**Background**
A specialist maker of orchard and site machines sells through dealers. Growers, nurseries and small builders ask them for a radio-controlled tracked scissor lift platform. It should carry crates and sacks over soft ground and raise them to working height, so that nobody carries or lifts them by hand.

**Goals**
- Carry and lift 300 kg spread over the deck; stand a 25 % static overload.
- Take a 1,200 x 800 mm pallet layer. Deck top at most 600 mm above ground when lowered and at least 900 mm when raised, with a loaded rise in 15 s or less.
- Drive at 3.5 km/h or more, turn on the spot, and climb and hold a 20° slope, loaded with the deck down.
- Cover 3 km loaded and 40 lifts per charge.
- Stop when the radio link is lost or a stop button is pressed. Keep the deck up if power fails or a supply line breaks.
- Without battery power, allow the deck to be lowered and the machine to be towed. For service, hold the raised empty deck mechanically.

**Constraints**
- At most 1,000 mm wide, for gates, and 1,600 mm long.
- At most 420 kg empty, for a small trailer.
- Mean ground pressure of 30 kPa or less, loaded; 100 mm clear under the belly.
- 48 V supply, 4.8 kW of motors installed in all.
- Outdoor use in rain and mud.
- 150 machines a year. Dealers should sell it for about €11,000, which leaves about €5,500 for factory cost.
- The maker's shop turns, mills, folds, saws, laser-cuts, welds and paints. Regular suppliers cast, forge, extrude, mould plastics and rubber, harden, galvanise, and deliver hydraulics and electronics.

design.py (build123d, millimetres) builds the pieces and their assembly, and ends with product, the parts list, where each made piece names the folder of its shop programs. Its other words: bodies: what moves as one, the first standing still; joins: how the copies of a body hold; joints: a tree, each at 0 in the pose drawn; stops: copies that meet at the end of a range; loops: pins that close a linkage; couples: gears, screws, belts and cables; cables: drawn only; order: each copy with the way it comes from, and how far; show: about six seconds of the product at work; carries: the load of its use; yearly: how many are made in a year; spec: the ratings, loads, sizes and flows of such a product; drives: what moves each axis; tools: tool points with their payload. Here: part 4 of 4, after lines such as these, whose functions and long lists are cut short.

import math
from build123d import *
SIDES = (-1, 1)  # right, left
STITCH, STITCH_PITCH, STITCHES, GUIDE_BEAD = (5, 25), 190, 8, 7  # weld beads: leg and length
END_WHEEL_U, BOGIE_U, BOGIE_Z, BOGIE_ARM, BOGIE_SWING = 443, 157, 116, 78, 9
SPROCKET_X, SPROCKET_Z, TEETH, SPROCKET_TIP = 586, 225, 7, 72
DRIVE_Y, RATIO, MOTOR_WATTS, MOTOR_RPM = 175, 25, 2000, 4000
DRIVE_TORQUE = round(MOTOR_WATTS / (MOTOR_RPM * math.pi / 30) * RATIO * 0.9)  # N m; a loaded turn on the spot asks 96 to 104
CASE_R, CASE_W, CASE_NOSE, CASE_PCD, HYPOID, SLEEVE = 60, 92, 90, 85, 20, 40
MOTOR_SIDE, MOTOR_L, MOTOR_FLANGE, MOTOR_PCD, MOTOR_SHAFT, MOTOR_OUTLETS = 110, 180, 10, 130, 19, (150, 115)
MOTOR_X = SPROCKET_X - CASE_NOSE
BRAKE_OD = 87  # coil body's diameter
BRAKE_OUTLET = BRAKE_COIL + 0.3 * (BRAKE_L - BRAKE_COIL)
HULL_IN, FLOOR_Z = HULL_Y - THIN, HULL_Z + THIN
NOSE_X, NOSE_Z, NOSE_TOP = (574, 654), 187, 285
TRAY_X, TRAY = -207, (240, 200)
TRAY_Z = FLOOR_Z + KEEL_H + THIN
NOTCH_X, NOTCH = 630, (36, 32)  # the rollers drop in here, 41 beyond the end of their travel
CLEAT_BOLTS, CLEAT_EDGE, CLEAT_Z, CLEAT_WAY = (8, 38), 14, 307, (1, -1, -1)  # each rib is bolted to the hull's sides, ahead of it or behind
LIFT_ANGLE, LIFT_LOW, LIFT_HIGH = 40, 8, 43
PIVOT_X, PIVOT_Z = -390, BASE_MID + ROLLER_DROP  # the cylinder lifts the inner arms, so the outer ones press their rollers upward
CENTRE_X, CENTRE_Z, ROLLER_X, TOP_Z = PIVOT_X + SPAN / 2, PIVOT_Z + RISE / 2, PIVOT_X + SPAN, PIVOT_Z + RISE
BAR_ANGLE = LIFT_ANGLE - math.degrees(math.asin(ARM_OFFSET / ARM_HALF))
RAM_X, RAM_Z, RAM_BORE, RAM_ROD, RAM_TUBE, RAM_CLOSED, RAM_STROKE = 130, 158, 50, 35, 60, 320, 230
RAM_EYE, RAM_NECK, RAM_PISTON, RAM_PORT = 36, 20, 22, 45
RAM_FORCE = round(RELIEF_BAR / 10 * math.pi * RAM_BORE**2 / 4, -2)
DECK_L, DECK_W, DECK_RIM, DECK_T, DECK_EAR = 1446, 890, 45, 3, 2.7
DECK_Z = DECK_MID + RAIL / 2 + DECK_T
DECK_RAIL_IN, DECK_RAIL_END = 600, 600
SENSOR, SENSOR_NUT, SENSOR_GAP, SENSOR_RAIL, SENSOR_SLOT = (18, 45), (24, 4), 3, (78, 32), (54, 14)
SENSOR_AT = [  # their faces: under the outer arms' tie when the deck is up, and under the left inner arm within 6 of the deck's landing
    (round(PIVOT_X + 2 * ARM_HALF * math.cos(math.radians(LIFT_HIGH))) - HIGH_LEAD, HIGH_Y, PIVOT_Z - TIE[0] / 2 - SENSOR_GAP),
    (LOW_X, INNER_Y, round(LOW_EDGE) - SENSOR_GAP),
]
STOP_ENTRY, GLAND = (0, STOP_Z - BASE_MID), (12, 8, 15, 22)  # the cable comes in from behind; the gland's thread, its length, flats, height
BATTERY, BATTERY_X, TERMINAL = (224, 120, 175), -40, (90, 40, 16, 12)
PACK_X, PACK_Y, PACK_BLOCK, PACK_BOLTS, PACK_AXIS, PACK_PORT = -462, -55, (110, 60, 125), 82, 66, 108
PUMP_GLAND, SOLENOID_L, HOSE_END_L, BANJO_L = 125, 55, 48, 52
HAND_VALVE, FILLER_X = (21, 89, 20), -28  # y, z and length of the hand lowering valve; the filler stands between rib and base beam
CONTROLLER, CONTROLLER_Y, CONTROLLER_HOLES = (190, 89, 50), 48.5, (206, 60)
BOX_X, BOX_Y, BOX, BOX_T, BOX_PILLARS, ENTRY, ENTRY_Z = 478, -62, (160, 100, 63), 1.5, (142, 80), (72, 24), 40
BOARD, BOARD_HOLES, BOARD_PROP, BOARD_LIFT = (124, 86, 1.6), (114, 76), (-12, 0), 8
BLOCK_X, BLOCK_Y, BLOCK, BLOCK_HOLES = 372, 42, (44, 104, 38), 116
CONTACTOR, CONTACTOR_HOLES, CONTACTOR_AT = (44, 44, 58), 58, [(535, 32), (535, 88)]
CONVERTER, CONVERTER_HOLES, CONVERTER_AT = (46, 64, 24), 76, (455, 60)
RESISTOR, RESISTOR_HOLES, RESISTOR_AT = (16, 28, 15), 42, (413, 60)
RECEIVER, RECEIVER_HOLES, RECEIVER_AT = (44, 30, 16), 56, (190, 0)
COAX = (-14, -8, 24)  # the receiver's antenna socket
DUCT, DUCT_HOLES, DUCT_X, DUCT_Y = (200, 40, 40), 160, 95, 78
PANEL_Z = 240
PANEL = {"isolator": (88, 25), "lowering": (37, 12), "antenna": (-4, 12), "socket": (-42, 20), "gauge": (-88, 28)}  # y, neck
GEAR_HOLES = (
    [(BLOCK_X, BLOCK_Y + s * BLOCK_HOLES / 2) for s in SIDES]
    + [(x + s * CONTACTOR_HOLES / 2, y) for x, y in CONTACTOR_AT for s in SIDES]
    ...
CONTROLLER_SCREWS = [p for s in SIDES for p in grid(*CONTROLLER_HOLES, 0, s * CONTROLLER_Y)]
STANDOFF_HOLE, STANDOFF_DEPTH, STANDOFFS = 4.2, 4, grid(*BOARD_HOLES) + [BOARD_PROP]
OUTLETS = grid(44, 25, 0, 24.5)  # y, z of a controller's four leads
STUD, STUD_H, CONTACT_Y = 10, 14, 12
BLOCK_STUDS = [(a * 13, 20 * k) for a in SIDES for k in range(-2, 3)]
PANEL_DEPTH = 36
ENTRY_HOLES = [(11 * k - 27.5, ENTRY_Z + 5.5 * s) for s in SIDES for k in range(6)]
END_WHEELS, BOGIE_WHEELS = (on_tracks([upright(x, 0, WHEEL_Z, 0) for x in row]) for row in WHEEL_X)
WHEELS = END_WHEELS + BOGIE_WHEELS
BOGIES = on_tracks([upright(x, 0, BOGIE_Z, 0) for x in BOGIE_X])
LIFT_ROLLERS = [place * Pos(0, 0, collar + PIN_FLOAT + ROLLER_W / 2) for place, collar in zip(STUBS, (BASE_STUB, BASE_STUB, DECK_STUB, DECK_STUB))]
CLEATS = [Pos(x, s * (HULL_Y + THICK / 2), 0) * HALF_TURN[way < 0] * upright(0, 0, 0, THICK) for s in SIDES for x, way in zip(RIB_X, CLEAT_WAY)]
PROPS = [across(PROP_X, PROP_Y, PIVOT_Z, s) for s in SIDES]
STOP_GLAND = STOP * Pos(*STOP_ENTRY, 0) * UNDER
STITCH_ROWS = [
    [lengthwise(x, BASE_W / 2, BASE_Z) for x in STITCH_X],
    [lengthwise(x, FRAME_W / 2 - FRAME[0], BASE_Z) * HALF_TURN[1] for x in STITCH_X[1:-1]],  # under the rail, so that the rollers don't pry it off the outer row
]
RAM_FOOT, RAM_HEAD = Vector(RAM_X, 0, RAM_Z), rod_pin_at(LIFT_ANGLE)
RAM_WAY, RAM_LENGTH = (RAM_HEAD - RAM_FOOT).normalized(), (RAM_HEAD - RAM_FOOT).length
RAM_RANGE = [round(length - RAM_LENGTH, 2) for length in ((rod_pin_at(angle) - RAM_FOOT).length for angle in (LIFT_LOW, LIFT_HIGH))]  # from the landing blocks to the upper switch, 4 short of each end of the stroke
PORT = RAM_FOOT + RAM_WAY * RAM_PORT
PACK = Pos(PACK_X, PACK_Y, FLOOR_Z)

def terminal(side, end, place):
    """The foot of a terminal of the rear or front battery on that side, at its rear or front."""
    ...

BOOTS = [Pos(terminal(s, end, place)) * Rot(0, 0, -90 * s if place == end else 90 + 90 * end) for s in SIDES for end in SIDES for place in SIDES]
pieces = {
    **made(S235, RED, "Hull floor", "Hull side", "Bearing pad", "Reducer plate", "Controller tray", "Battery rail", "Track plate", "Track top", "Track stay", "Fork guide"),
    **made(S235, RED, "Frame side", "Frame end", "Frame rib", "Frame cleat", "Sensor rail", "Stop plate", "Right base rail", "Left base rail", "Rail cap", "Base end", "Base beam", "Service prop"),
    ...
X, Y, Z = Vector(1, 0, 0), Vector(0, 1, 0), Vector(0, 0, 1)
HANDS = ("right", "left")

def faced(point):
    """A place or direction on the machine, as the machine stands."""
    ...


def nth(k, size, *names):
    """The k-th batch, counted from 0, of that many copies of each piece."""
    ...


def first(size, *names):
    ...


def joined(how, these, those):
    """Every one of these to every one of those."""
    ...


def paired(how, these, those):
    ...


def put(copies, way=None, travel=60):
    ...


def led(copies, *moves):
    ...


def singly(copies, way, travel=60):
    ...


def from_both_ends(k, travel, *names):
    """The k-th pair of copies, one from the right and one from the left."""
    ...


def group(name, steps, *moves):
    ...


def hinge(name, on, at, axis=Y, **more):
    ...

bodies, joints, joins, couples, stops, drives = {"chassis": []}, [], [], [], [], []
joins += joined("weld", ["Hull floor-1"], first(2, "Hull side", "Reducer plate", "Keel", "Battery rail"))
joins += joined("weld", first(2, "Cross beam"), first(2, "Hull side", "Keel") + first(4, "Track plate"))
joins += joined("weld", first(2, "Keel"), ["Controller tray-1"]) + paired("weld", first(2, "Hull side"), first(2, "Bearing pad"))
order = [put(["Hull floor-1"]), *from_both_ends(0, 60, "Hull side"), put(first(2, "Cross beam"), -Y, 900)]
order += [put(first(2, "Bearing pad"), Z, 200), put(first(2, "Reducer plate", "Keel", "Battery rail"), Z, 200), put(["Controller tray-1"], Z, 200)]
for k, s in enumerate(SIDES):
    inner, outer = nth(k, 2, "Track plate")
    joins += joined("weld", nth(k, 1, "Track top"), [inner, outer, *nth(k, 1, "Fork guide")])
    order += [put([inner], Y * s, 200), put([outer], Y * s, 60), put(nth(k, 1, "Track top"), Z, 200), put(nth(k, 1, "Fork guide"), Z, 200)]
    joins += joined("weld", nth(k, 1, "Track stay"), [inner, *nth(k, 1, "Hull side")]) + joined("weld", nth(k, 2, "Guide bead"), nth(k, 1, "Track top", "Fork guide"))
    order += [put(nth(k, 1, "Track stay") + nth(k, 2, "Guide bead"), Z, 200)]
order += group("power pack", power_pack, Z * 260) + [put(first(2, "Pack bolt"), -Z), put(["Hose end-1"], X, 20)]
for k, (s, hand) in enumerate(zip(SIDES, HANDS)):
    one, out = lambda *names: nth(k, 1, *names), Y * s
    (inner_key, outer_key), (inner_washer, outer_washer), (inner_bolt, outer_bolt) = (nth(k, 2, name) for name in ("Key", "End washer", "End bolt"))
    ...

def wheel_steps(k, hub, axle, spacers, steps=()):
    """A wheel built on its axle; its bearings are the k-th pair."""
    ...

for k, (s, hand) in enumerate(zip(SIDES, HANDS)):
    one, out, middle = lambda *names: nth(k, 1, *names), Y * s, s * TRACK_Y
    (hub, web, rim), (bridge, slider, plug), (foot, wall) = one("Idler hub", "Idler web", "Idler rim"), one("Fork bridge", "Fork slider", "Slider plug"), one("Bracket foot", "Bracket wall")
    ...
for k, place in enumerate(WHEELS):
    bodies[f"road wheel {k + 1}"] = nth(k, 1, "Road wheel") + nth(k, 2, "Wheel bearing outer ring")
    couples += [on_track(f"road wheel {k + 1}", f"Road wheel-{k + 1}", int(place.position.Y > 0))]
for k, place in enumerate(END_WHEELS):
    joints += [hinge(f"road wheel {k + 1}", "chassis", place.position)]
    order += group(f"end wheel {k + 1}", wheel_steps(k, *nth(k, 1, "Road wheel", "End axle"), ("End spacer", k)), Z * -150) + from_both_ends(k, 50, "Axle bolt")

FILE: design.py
for k, place in enumerate(BOGIES):
    name, tube, wheels = f"bogie {k + 1}", nth(k, 1, "Bogie tube"), [len(END_WHEELS) + 2 * k + j for j in (0, 1)]
    bodies[name] = tube + nth(k, 2, "Rocker", "Bogie bush", "Bogie axle") + nth(k, 4, "Bogie spacer") + [c for w in wheels for c in nth(w, 2, "Wheel bearing inner ring", "Axle bolt")]
    joints += [hinge(name, "chassis", place.position, range=[-BOGIE_SWING, BOGIE_SWING], holds_by="load"), *[hinge(f"road wheel {w + 1}", name, WHEELS[w].position) for w in wheels]]
    joins += joined("weld", tube, nth(k, 2, "Rocker")) + joined("press", tube, nth(k, 2, "Bogie bush"))
    stops += [{"joint": name, "at": s * BOGIE_SWING, "between": [f"Rocker-{2 * k + 1}", f"Track top-{k // 2 + 1}"]} for s in SIDES]
    steps = [put(tube), *from_both_ends(k, 30, "Rocker"), *from_both_ends(k, 30, "Bogie bush"), put(nth(k, 1, "Bogie pin"), -Y, 180)]
    for j, w in enumerate(wheels, 2 * k):
        steps += group(f"bogie wheel {j + 1}", wheel_steps(w, f"Road wheel-{w + 1}", f"Bogie axle-{j + 1}", ("Bogie spacer", j)), Z * -120) + from_both_ends(w, 50, "Axle bolt")
    order += group(f"{name} with wheels", steps, Z * -170) + from_both_ends(len(WHEELS) + k, 50, "Axle bolt")
# The tracks are endless and are never opened: before the top frame is on, each is lifted over sprocket, rollers and the idler drawn back
order += [{"put": [track], "in_place": "opened"} for track in first(2, "Track")]

# Cylinder, electrics and batteries
FOOT_BUSHES, ROD_BUSHES = nth(0, 2, "Eye bush"), nth(1, 2, "Eye bush")
joins += joined("press", ["Cylinder barrel-1"], FOOT_BUSHES) + joined("press", ["Cylinder rod-1"], ROD_BUSHES)
order += group("cylinder with bushes", [put(["Cylinder barrel-1", "Cylinder rod-1"]), put(["Breather-1"], Y, 20), *from_both_ends(0, 30, "Eye bush"), *from_both_ends(1, 30, "Eye bush")], RAM_WAY * 320)
order += [put(["Foot pin-1"], Y, 100), put(["Pin washer-1"], -Y, 20), put(["Pin screw-1"], -Y, 30)]
order += singly(first(2, "Motor controller", "Contactor", "Cable duct") + ["Fuse block-1", "Converter-1", "Precharge resistor-1", "Receiver-1"], Z, 260)
order += [*singly(first(len(CONTROLLER_SCREWS), "Controller screw") + first(len(GEAR_HOLES), "Gear screw"), Z, 260), put(["Burst valve-1"], -Y, 30)]
for piece in ("Isolator", "Lowering knob", "Antenna", "Charge socket"):
    order += [put([f"{piece}-1"], X), put([f"{piece} nut-1"], -X, 40)]
order += [put(["Battery gauge-1"], X), put(first(2, "Gauge screw"), X)]
joins += joined("weld", ["Control box-1"], first(4, "Box corner"))

joins += joined("press", ["Control box-1"], first(len(STANDOFFS), "Board standoff")) + [["Control box-1", "Cable entry-1", "snap"], ["Box lid-1", "Lid gasket-1", "glue"], ["Control board-1", "Tilt sensor-1", "glue"]]  # the standoffs are clinched
box = [put(["Control box-1"]), put(first(4, "Box corner"), Z, 80), put(first(len(STANDOFFS), "Board standoff"), -Z, 20), *group("board with tilt sensor", [put(["Control board-1"]), put(["Tilt sensor-1"], Z, 20)], Z * 60), put(first(len(STANDOFFS), "Board screw"), Z), put(["Cable entry-1"], -X, 20)]
order += group("control box with board", box, Z * 260) + [put(first(4, "Lid pillar"), Z, 200)]
order += group("lid", [put(["Box lid-1"]), put(["Lid gasket-1"], -Z, 30)], Z * 200) + [put(first(4, "Lid screw"), Z, 200)]
SIDE_PADS, TOP_PADS, END_PADS = ([first(12, "Battery pad")[6 * k + j : 6 * k + 6 : 3] for k in (0, 1)] for j in range(3))
for k, s in enumerate(SIDES):
    joins += joined("glue", nth(k, 1, "Hull side"), SIDE_PADS[k]) + joined("glue", nth(k, 1, "Battery strap"), TOP_PADS[k] + END_PADS[k])
    order += [put(SIDE_PADS[k], Y * -s, 30)]
joins += [pair for k in range(4) for pair in joined("press", nth(k, 1, "Battery"), nth(k, 2, "Terminal boot"))]
order += singly(first(4, "Battery"), Z, 260) + [put(first(len(BOOTS), "Terminal boot"), Z, 100)]
for k, hand in enumerate(HANDS):
    order += group(f"{hand} strap", [put(nth(k, 1, "Battery strap")), put(TOP_PADS[k], -Z, 200), put(END_PADS[k][:1], X), put(END_PADS[k][1:], -X)], Z * 260)
order += [put(first(4, "Strap bolt"), -Z), put(first(4, "Strap nut"), Z, 260)]

# Top frame and lift base are a second weldment. With its twelve bolts out it comes off with the whole lift, and bares tracks, drives and power pack
BASE_RAILS, RIBS = ["Right base rail-1", "Left base rail-1"], first(3, "Frame rib")
joins += joined("weld", first(2, "Frame side"), RIBS + first(2, "Frame end")) + paired("weld", RIBS * 2, first(len(CLEATS), "Frame cleat")) + joined("weld", RIBS[1:2], first(4, "Prop post"))
joins += paired("weld", BASE_RAILS, first(2, "Frame side")) + paired("weld", first(2, "Base end"), first(2, "Frame end")) + joined("weld", BASE_RAILS, first(2, "Base end") + ["Base beam-1"])
joins += paired("weld", first(4, "Rail cap"), BASE_RAILS[::-1] + BASE_RAILS)
joins += paired("weld", first(2, "Sensor rail") + ["Stop plate-1"], [RIBS[1], BASE_RAILS[1], BASE_RAILS[1]])
INNER_STITCHES = [[f"Stitch bead-{2 * STITCHES + k * len(STITCH_ROWS[1]) + j + 1}" for j in range(len(STITCH_ROWS[1]))] for k in (0, 1)]
for k, rail in enumerate(BASE_RAILS):
    joins += joined("weld", nth(k, STITCHES, "Stitch bead") + INNER_STITCHES[k], [rail, *nth(k, 1, "Frame side")])


def pivot_beam(beam, k, way):
    """A beam whose lugs are welded on and reamed in line while both its ends are still open."""
    joins.extend(joined("weld", [beam], nth(k, 4, "Pivot lug") + nth(k, 2, "Pin keeper")) + paired("weld", nth(k, 2, "Pin keeper"), nth(k, 4, "Pivot lug")[::2]))
    return group(f"{beam} with lugs", [put([beam]), put(nth(k, 4, "Pivot lug"), X), put(nth(k, 2, "Pin keeper"), X)], way * 60)


top_frame = [put(["Frame side-1"]), put(RIBS, Y), put(["Frame side-2"], Y), put(["Frame end-1"], -X), put(["Frame end-2"], X), put(first(len(CLEATS), "Frame cleat"), -Z), put(first(4, "Prop post"), Z)]
top_frame += [put(BASE_RAILS, Z), put(first(2, "Base end"), Z), *pivot_beam("Base beam-1", 0, Z), put(nth(0, 2, "Rail cap"), -X), put(nth(1, 2, "Rail cap"), X)]
top_frame += [put(first(2 * STITCHES, "Stitch bead"), Z), *[put(row, -Z) for row in INNER_STITCHES], put(["Sensor rail-1"], X), put(["Sensor rail-2"], -Y), put(["Stop plate-1"], Y)]
order += group("top frame and lift base", top_frame, Z * 350)
order += [led(nth(3 * k + j, 2, "Cleat bolt"), Y * -s * 160, X * way * 150, Z * 200) for k, s in enumerate(SIDES) for j, way in enumerate(CLEAT_WAY)]
order += group("stop box with gland", [put(["Stop box-1"]), put(["Stop gland-1"], -Y, 20), put(["Stop gland nut-1"], Y, 40)], Y * 60)
order += [put(first(4, "Stop screw"), Y), put(["Stop lid-1", "Stop collar-1", "Stop button-1"], Y)]

# Service props and limit switches; they go in between scissor and deck
fittings = []
for k, (s, hand) in enumerate(zip(SIDES, HANDS)):
    prop, bolt, locknut = nth(k, 1, "Service prop", "Prop bolt", "Prop nut")
    bodies[f"{hand} prop"] = [prop]
    joints += [hinge(f"{hand} prop", "chassis", PROPS[k].position, range=[0, 180], holds_by="hand")]
    stops += [{"joint": f"{hand} prop", "at": at, "between": [prop, RIBS[1]]} for at in (0, 180)]
    fittings += [put([prop], Z), put(nth(k, 2, "Prop washer"), Z), led([bolt], Y * -s * 50, Z * 100), *[led([each], Y * s * 14, Z * 40, Y * -s * 60, Z * 60) for each in (f"Prop washer-{k + 5}", locknut)]]
for k in (0, 1):
    upper, lower = nth(k, 2, "Switch nut")
    fittings += group(f"limit switch {k + 1} with nut", [put(nth(k, 1, "Limit switch")), put([upper], -Z)], Z * 100) + [led([lower], Z * (-25, -12)[k], Y * -50, Z * 150)]

# Scissor and deck
INNER_ARMS, OUTER_ARMS = nth(0, 2, "Scissor arm"), nth(1, 2, "Scissor arm")
INNER_TUBES = ["Lift tube-1", "Foot tube-1", "Inner tie-1"]
DECK_CROSS, DECK_ALONG = first(2, "Deck beam", "Deck rib"), ["Deck spine-1", "Deck stay-1"]
DECK_FRAME = first(2, "Rim side", "Rim end", "Deck rail") + DECK_CROSS + DECK_ALONG + first(6, "Outrigger")
bodies["inner arms"] = INNER_ARMS + INNER_TUBES + first(2, "Lift lug", "Brace", "Deck stub", "Pivot bush", "Centre boss", "Centre washer", "Centre screw") + nth(1, 2, "Roller circlip") + ["Centre rod-1", "Rod pin-1", "Pin washer-2", "Pin screw-2"]
bodies["outer arms"] = OUTER_ARMS + ["Outer tie-1"] + first(4, "Landing block") + first(2, "Base stub", "Centre bush", "Roller circlip") + nth(1, 2, "Pivot bush")
bodies["deck"] = ["Deck pan-1"] + DECK_FRAME + nth(1, 4, "Pivot lug") + nth(1, 2, "Pin keeper", "Pivot pin", "Pivot washer", "Pivot circlip")
bodies["cylinder"], bodies["piston"] = ["Cylinder barrel-1", "Burst valve-1", "Breather-1", *FOOT_BUSHES], ["Cylinder rod-1", *ROD_BUSHES]
joints += [
    hinge("inner arms", "chassis", (PIVOT_X, 0, PIVOT_Z)),
    hinge("outer arms", "inner arms", (CENTRE_X, 0, CENTRE_Z)),
    hinge("deck", "outer arms", (PIVOT_X, 0, TOP_Z)),
    hinge("cylinder", "chassis", RAM_FOOT),
    {"name": "lift", "type": "slide", "on": "cylinder", "moves": "piston", "at": faced(RAM_FOOT + RAM_WAY * (RAM_CLOSED - RAM_NECK)), "axis": faced(RAM_WAY), "range": RAM_RANGE},
]
loops = [{"between": ["piston", "inner arms"], "at": faced(RAM_HEAD), "axis": faced(Y)}]
# The relief valve's pressure on the piston, at 2 l/min. The "brake" is the check valve, with the burst valve behind it
drives += [{"joint": "lift", "by": ["Cylinder barrel-1", "Cylinder rod-1"], "rated": RAM_FORCE, "peak": RAM_FORCE, "speed": 17, "brake": True}]
for k in (0, 1):  # landed, the arms bear on each other with 1.8 kN a block, and cylinder and lift tube carry nothing
    joins += joined("weld", [OUTER_ARMS[k]], nth(k, 2, "Landing block"))
    stops += [{"joint": "lift", "at": RAM_RANGE[0], "between": [each, INNER_ARMS[k]]} for each in nth(k, 2, "Landing block")]
for k, place in enumerate(LIFT_ROLLERS):
    bodies[f"lift roller {k + 1}"] = nth(k, 1, "Lift roller", "Roller bush")
    joints += [hinge(f"lift roller {k + 1}", "outer arms" if k < 2 else "inner arms", place.position)]
    loops += [{"between": ["chassis" if k < 2 else "deck", f"lift roller {k + 1}"], "type": "slot", "at": faced(place.position), "axis": faced(Y), "along": faced(X)}]
joins += paired("snap", first(4, "Roller circlip", "Pivot circlip"), first(2, "Base stub", "Deck stub") + first(4, "Pivot pin"))
joins += joined("weld", INNER_ARMS, INNER_TUBES) + joined("weld", OUTER_ARMS, ["Outer tie-1"]) + joined("weld", ["Lift tube-1"], first(2, "Lift lug", "Brace")) + paired("weld", INNER_ARMS, first(2, "Brace"))
joins += paired("weld", INNER_ARMS * 2, first(2, "Deck stub", "Centre boss")) + paired("press", OUTER_ARMS * 2, first(2, "Base stub", "Centre bush"))
joins += paired("press", INNER_ARMS + OUTER_ARMS, first(4, "Pivot bush")) + paired("press", first(4, "Lift roller"), first(4, "Roller bush"))
joins += joined("weld", ["Deck pan-1"], DECK_FRAME) + joined("weld", first(2, "Rim side"), first(2, "Rim end")) + joined("weld", first(2, "Deck rail"), DECK_CROSS + ["Rim end-1"])
joins += paired("weld", DECK_ALONG * 2, ["Deck beam-1", "Deck rib-2", "Deck beam-2", "Deck beam-2"])
for k in (0, 1):
    joins += joined("weld", nth(k, 1, "Rim side", "Deck rail"), nth(k, 3, "Outrigger"))


def roller_steps(pair):
    steps = []
    for j, s in enumerate(SIDES, 2 * pair):
        steps += group(f"lift roller {j + 1} with bush", [put(nth(j, 1, "Lift roller")), put(nth(j, 1, "Roller bush"), Y, 30)], Y * s * 40)
    return steps + from_both_ends(pair, 20, "Roller circlip")


ALONG_INNER = X.rotate(Axis.Y, -BAR_ANGLE)
inner_frame = [put(INNER_TUBES[:1]), put(first(2, "Lift lug"), ALONG_INNER), *from_both_ends(0, 60, "Scissor arm"), put(INNER_TUBES[1:], Z, 100), put(first(2, "Brace"), ALONG_INNER.cross(Y), 100)]
inner_frame += [*from_both_ends(0, 30, "Deck stub"), put(["Centre boss-1"], Y, 30), put(["Centre boss-2"], -Y, 30)]
outer_frame = [put(["Outer tie-1"]), *from_both_ends(1, 60, "Scissor arm"), *[put(nth(k, 2, "Landing block"), Y * -s, 30) for k, s in enumerate(SIDES)]]
outer_frame += [*from_both_ends(1, 30, "Pivot bush"), *from_both_ends(0, 30, "Base stub"), put(["Centre bush-1"], Y, 30), put(["Centre bush-2"], -Y, 30)]
scissor = inner_frame + group("outer frame", outer_frame, ALONG_INNER * -700) + from_both_ends(0, 30, "Pivot bush")
scissor += [put(["Centre rod-1"], -Y, 600), *from_both_ends(0, 20, "Centre washer"), *from_both_ends(0, 30, "Centre screw")]
lift_order = group("scissor", scissor + roller_steps(0) + roller_steps(1), X * (NOTCH_X - ROLLER_X), Z * 100)
lift_order[-1]["aside"] = {each: faced(RAM_WAY * RAM_RANGE[0]) for each in bodies["piston"]}  # the rod is run in
deck = [put(["Deck pan-1"]), *singly(first(2, "Rim side", "Rim end"), -Z), put(first(2, "Deck rail"), -Z), *pivot_beam(DECK_CROSS[0], 1, -Z), put(DECK_CROSS[1:] + first(6, "Outrigger"), -Z), put(DECK_ALONG, -Z)]
for pair, steps in enumerate((fittings, group("deck weldment", deck, X * (ROLLER_X - DECK_RAIL_END - 25), Z * 100))):
    lift_order, clear = lift_order + steps, Z * (200, -200)[pair]
    for j, s in enumerate(SIDES, 2 * pair):
        lift_order += [led(nth(j, 1, "Pivot washer"), X * 40, clear), led(nth(j, 1, "Pivot pin"), Y * -s * 50, X * 150, Y * -s * 150, clear)]
        lift_order += [led(nth(j, 1, "Pivot circlip"), Y * s * 5, X * 40, Y * -s * 5, clear)]
order += lift_order + [put(["Rod pin-1"], Y, 80), put(["Pin washer-2"], -Y, 20), put(["Pin screw-2"], -Y, 30)]

# Cables and the hose

BEND = 3.6  # bend radius over the diameter
PLUG_X, PLUG_H = (-46, -26), 6
PLUGS = ["right brake", "right controller", "valve", "receiver", "left controller", "left brake", "stop", "low switch", "high switch", "main coil", "pump coil", "supply"]
PLUG_AT = {name: (PLUG_X[k // 6], y) for k, (name, (y, _)) in enumerate(zip(PLUGS, ENTRY_HOLES))}  # on the board, each behind its way in the entry


def corners_of(diameter, start, end, via):
    """An end is its points from the terminal outward, then the way in which the cable leaves them."""
    start, end = ([*map(Vector, points), Vector(points[-1]) + way * (BEND * diameter + 2)] for *points, way in (start, end))
    return start + [Vector(point) for point in via] + end[::-1]


def cable(diameter, finish, start, end, *via, last_on="chassis"):
    corners, radius = corners_of(diameter, start, end, via), BEND * diameter
    ways = [(b - a).normalized() for a, b in zip(corners, corners[1:])]
    points = [(corners[0], ways[0])]
    for corner, before, after in zip(corners[1:], ways, ways[1:]):
        half = math.radians(before.get_angle(after)) / 2
        if half > 0.005:
            back, middle = radius * math.tan(half), corner + (after - before).normalized() * (radius / math.cos(half) - radius)
            points += [(corner - before * back, before), *[(middle, (before + after).normalized())] * (half > 0.4), (corner + after * back, after)]
    through = [["chassis", faced(point), faced(way)] for point, way in points] + [[last_on, faced(corners[-1]), faced(ways[-1])]]
    return {"d": diameter, "finish": finish, "through": through}


def pole(side, end, place, way):
    return [terminal(side, end, place) + Z * (TERMINAL[3] / 2) + way * (TERMINAL[2] / 2), way]


def stud(k):
    return [(BLOCK_X + BLOCK_STUDS[k][0], BLOCK_Y + BLOCK_STUDS[k][1], FLOOR_Z + BLOCK[2] + STUD_H), Z]


def contact(k, side):
    return [(CONTACTOR_AT[k][0], CONTACTOR_AT[k][1] + side * CONTACT_Y, FLOOR_Z + CONTACTOR[2] + STUD_H), Z]


def precharge(side):
    """From the resistor to the side of one of the main contactor's studs."""
    x, y = CONTACTOR_AT[0]
    return [(RESISTOR_AT[0], RESISTOR_AT[1] + side * RESISTOR[1] / 4, FLOOR_Z + RESISTOR[2]), Z], [(x - STUD / 2, y + side * CONTACT_Y, FLOOR_Z + CONTACTOR[2] + STUD_H / 2), -X]


def coil(k):
    return [(CONTACTOR_AT[k][0] - CONTACTOR[0] / 2, CONTACTOR_AT[k][1], FLOOR_Z + CONTACTOR[2] - 10), -X]


def converter(k):
    return [(CONVERTER_AT[0], CONVERTER_AT[1] + k * CONVERTER[1] / 3, FLOOR_Z + CONVERTER[2]), Z]


def behind(name, y=0, z=0):
    return [(NOSE_X[1] - PANEL_DEPTH, PANEL[name][0] + y, PANEL_Z + z), -X]


def controller_lead(side, k):
    return [(TRAY_X + CONTROLLER[0] / 2 + 3, side * (CONTROLLER_Y + OUTLETS[k][0]), TRAY_Z + OUTLETS[k][1]), X]


def motor_lead(side, x, out=MOTOR_SIDE / 2 + 10):
    return [(MOTOR_X - x, side * (DRIVE_Y - out), SPROCKET_Z + HYPOID), Y * -side]


def brake_lead(side):
    return motor_lead(side, MOTOR_L + BRAKE_OUTLET, BRAKE_OD / 2 + 14.75)


def pump_lead(y):
    return [(PACK_X + PACK_BLOCK[0] / 2, PACK_Y - PACK_BLOCK[1] / 2 - PUMP_GLAND + y, FLOOR_Z + PACK_AXIS), X]


def switch_lead(k):
    return [Vector(SENSOR_AT[k]) - Z * SENSOR[1], -Z]


def plug(name):
    x, y, z = BOX_X + PLUG_AT[name][0], BOX_Y + PLUG_AT[name][1], FLOOR_Z + ENTRY_HOLES[PLUGS.index(name)][1]
    return [(x, y, FLOOR_Z + BOARD_LIFT + BOARD[2] + PLUG_H), (x, y, z), (BOX_X - BOX[0] / 2 - 3, y, z), -X]


def duct(y, z):
    return [(DUCT_X + s * (DUCT[0] / 2 + 5), y, z) for s in SIDES]


VALVE_LEAD = [(PACK_X + PACK_BLOCK[0] / 2 + SOLENOID_L, PACK_Y, FLOOR_Z + PACK_AXIS), X]
HAND_VALVE_LEAD = [(PACK * Pos(PACK_BLOCK[0] / 2 + HAND_VALVE[2], *HAND_VALVE[:2])).position, X]
STOP_LEAD = [(STOP_GLAND * Pos(0, 0, GLAND[3])).position, -Y]
RECEIVER_LEAD = [(RECEIVER_AT[0] + RECEIVER[0] / 2, RECEIVER_AT[1] + 9, FLOOR_Z + RECEIVER[2] - 5), X]
COAX_LEAD = [Vector(*RECEIVER_AT, FLOOR_Z) + COAX, Z]
HOSE_ENDS = [(PACK_X + PACK_BLOCK[0] / 2 + HOSE_END_L, PACK_Y, FLOOR_Z + PACK_PORT), X], [Vector(PORT.X, PACK_Y, PORT.Z) + RAM_WAY * BANJO_L, RAM_WAY]
LIVE, SHEATH, SIGNAL = "red rubber", "black rubber", "grey rubber"

# 48 V, 100 A rated, 150 A for seconds: four batteries in series, 125 A fuse, isolator, main contactor, on 16 mm2 silicone cable. Behind these
#   are fused 60 A for each motor controller (2 x 6 mm2; 3 x 6 mm2 and a Hall lead on to its motor, 48 A, 72 A peak) and 30 A through the pump
#   contactor for the pump's motor (6 mm2, 21 A at most). A 10 A branch ahead of the isolator feeds charge socket and gauge, and
#   through the isolator's auxiliary pole the converter. The frame carries no current.
#   220 ohm across the main contactor charge the controllers before it closes; the board reads its mirror contact, and won't start if it has stuck.
# 24 V, 3.2 A: from the converter to the control board, which feeds both limit switches and, through the receiver's stop relay, the stop button's
#   first contact and a MOSFET each, both contactor coils (0.3 A), the lowering valve (0.8 A) and both brakes (0.83 A). The second contact feeds
#   both controllers' enable inputs. Button, transmitter's stop or a lost link drop them all without the processor: drives off, brakes on in 30 ms.
# 5 V, 0.1 A: from the board's regulator to its processor, its tilt sensor and the receiver. Throttle, direction and speed pulses go to each controller.
#   Until the low switch reports the deck landed, the throttle is held to 0.25 m/s; raised, the machine is for level ground only.
#   Tilted by more than 5 degrees, the board won't lift, nor drive with the deck up, but it always lowers.
# Oil: tank, pump, check valve, hose, burst valve, cylinder; back through the lowering valve, or without power the hand valve that the knob
#   pulls, and the flow control. With the knob pulled, the empty deck can also be jacked up onto its props.
cables = [
    *[{"d": 8, "finish": LIVE, "through": [["chassis", faced(pole(s, end, -end, X * -end)[0]), faced(X)] for end in SIDES]} for s in SIDES],  # links between the batteries
    cable(8, LIVE, pole(-1, -1, -1, Y), pole(1, -1, -1, -Y)),
    cable(12, SHEATH, HOSE_ENDS[0], HOSE_ENDS[1], (-50, PACK_Y, 308), last_on="cylinder"),  # thermoplastic hose DN6, 190 bar, bends to R35; it rises beside the cylinder and arches over the controller
    cable(11, SHEATH, controller_lead(-1, 2), motor_lead(-1, MOTOR_OUTLETS[0]), *duct(-88, 151), (236, -87, 175), (306, -70, 221)),  # right motor
    cable(10, SHEATH, controller_lead(-1, 0), stud(0), (-45, -44, 176), *duct(-68, 151), (219, -61, 159), (316, -18, 224)),  # right controller's supply
    cable(11, SHEATH, controller_lead(1, 2), motor_lead(1, MOTOR_OUTLETS[0]), *duct(88, 151), (247, 79, 175), (308, 70, 217)),  # left motor
    cable(10, SHEATH, controller_lead(1, 0), stud(4), (-47, 44, 176), *duct(68, 151), (311, 49, 234)),  # left controller's supply
    cable(8, LIVE, pole(-1, 1, 1, Y), stud(1)),  # pack plus
    cable(8, SHEATH, pole(1, 1, 1, -Y), stud(2), (185, 88, 305), (305, 55, 248)),  # pack minus
    cable(8, LIVE, stud(8), behind("isolator", 6)),  # main fuse to isolator
    cable(8, LIVE, behind("isolator", -6), contact(0, 1)),  # isolator to main contactor
    cable(8, LIVE, contact(0, -1), stud(6), (476, 21, 235)),  # main contactor to the branches
    cable(5.5, LIVE, stud(7), contact(1, -1), (478, 63, 225)),  # to the pump contactor
    cable(5.5, LIVE, pump_lead(4), contact(1, 1), (-260, -108, 170), *duct(-91, 163), (330, -24, 228), (506, 84, 239)),  # pump plus
    cable(5.5, SHEATH, pump_lead(-4), stud(3), (-260, -109, 199), (-112, -97, 185), *duct(-85, 169), (275, -12, 199), (324, 33, 206)),  # pump minus
    cable(5, SIGNAL, controller_lead(-1, 3), motor_lead(-1, MOTOR_OUTLETS[1]), *duct(-79, 162), (250, -79, 176)),  # right Hall sensors
    cable(5, SIGNAL, controller_lead(1, 3), motor_lead(1, MOTOR_OUTLETS[1]), *duct(79, 162), (264, 84, 193)),  # left Hall sensors
    cable(5, SHEATH, plug("supply"), converter(-1), (376, -8, 194), (382, 8, 200)),  # 24 V
    cable(4, SIGNAL, VALVE_LEAD, plug("valve"), (-302, -97, 205), (-71, -96, 208), *duct(-71, 167), (296, -67, 177), (301, -67, 177)),  # lowering valve
    cable(4, SIGNAL, controller_lead(-1, 1), plug("right controller"), *duct(-64, 162), (304, -76, 175), (318, -77, 176)),  # right controller's signals
    cable(4, SIGNAL, brake_lead(-1), plug("right brake")),  # right brake
    cable(4, SIGNAL, controller_lead(1, 1), plug("left controller"), *duct(64, 162), (261, 36, 177), (326, -10, 175)),  # left controller's signals
    cable(4, SIGNAL, brake_lead(1), plug("left brake"), (339, 12, 201), (363, -17, 182)),  # left brake
    cable(5, SIGNAL, RECEIVER_LEAD, plug("receiver"), (302, -27, 175), (323, -36, 175)),  # receiver
    cable(5, SIGNAL, plug("stop"), STOP_LEAD, (345, -60, 181), (303, -19, 181), (210, 71, 176), *duct(88, 166)[::-1], (-59, 97, 248), (-101, 109, 315), (-205, 225, 340)),  # stop button
    cable(4, SIGNAL, plug("main coil"), coil(0), (381, -29, 178), (397, -9, 177)),  # main coil and mirror contact
    cable(4, SIGNAL, plug("pump coil"), coil(1), (382, -10, 199), (458, 56, 189)),  # pump coil
    cable(4, SIGNAL, plug("low switch"), switch_lead(1), (316, -28, 186), (298, -14, 187), (252, 23, 182), *duct(71, 168)[::-1], (-18, 76, 187), (-75, 109, 315), (-80, 152, 325)),  # deck is low
    cable(4, SIGNAL, plug("high switch"), switch_lead(0), (350, -14, 235), (324, 35, 271)),  # deck is high
    cable(4, LIVE, converter(1), behind("isolator", z=-8), (569, 87, 221), (597, 88, 231)),  # converter plus
    cable(4, SHEATH, converter(0), stud(9), (403, 76, 202)),  # converter minus
    cable(5, SHEATH, stud(5), behind("socket", 4), (487, -19, 227)),  # charge socket
    cable(4, LIVE, behind("socket", z=6), behind("isolator", z=8)),  # to the isolator's auxiliary pole
    cable(3, SHEATH, COAX_LEAD, behind("antenna"), (437, -14, 229)),  # antenna
    cable(4, SHEATH, behind("socket", -4), behind("gauge")),  # gauge
    cable(3, LIVE, *precharge(-1), (449, 43, 176)),  # precharge, load side
    cable(3, LIVE, *precharge(1), (454, 56, 178)),  # precharge, battery side
    cable(5, SHEATH, HAND_VALVE_LEAD, behind("lowering"), (-295, -16, 232), (-160, 20, 237), (186, 42, 239), (424, 39, 241)),  # Bowden cable of the emergency lowering
]

product = {
    "name": "Tracked scissor lift platform",
    "yearly": 150,
    "pieces": pieces,
    "bodies": bodies,
    "joins": joins,
    "joints": joints,
    "loops": loops,
    "couples": couples,
    "stops": stops,
    "drives": drives,
    "tools": [{"on": "Deck pan-1", "at": [0, 0, DECK_Z], "payload_kg": 300}],
    "carries": [{"on": ["Deck pan-1"], "newtons": 3680}],  # 300 kg and a quarter, spread over the deck
    "cables": cables,
    "order": order,
    "show": [
        {"move": {"lift": RAM_RANGE[0]}, "seconds": 1.5},
        {"move": {"right sprocket": 720, "left sprocket": 720}, "seconds": 2},
        {"move": {"right sprocket": 1080, "left sprocket": 360}, "seconds": 1},
        {"move": {"lift": RAM_RANGE[1]}, "seconds": 2},
    ],
    "spec": {
        "size": [DECK_W, DECK_L, DECK_Z],
        "grams": 330000,
        "volts": 48,
        "watts": 4800,
        "loads": [{"on": "Deck pan-1", "newtons": 2940, "way": [0, 0, -1]}, *[{"joint": f"{hand} sprocket", "newton_metres": DRIVE_TORQUE} for hand in HANDS]],
        "work": [{"drive": "lift", "by": "fluid", "out": "inner arms", "travel": LIFT_HIGH - LIFT_LOW, "rated": RAM_FORCE}],
    },
}
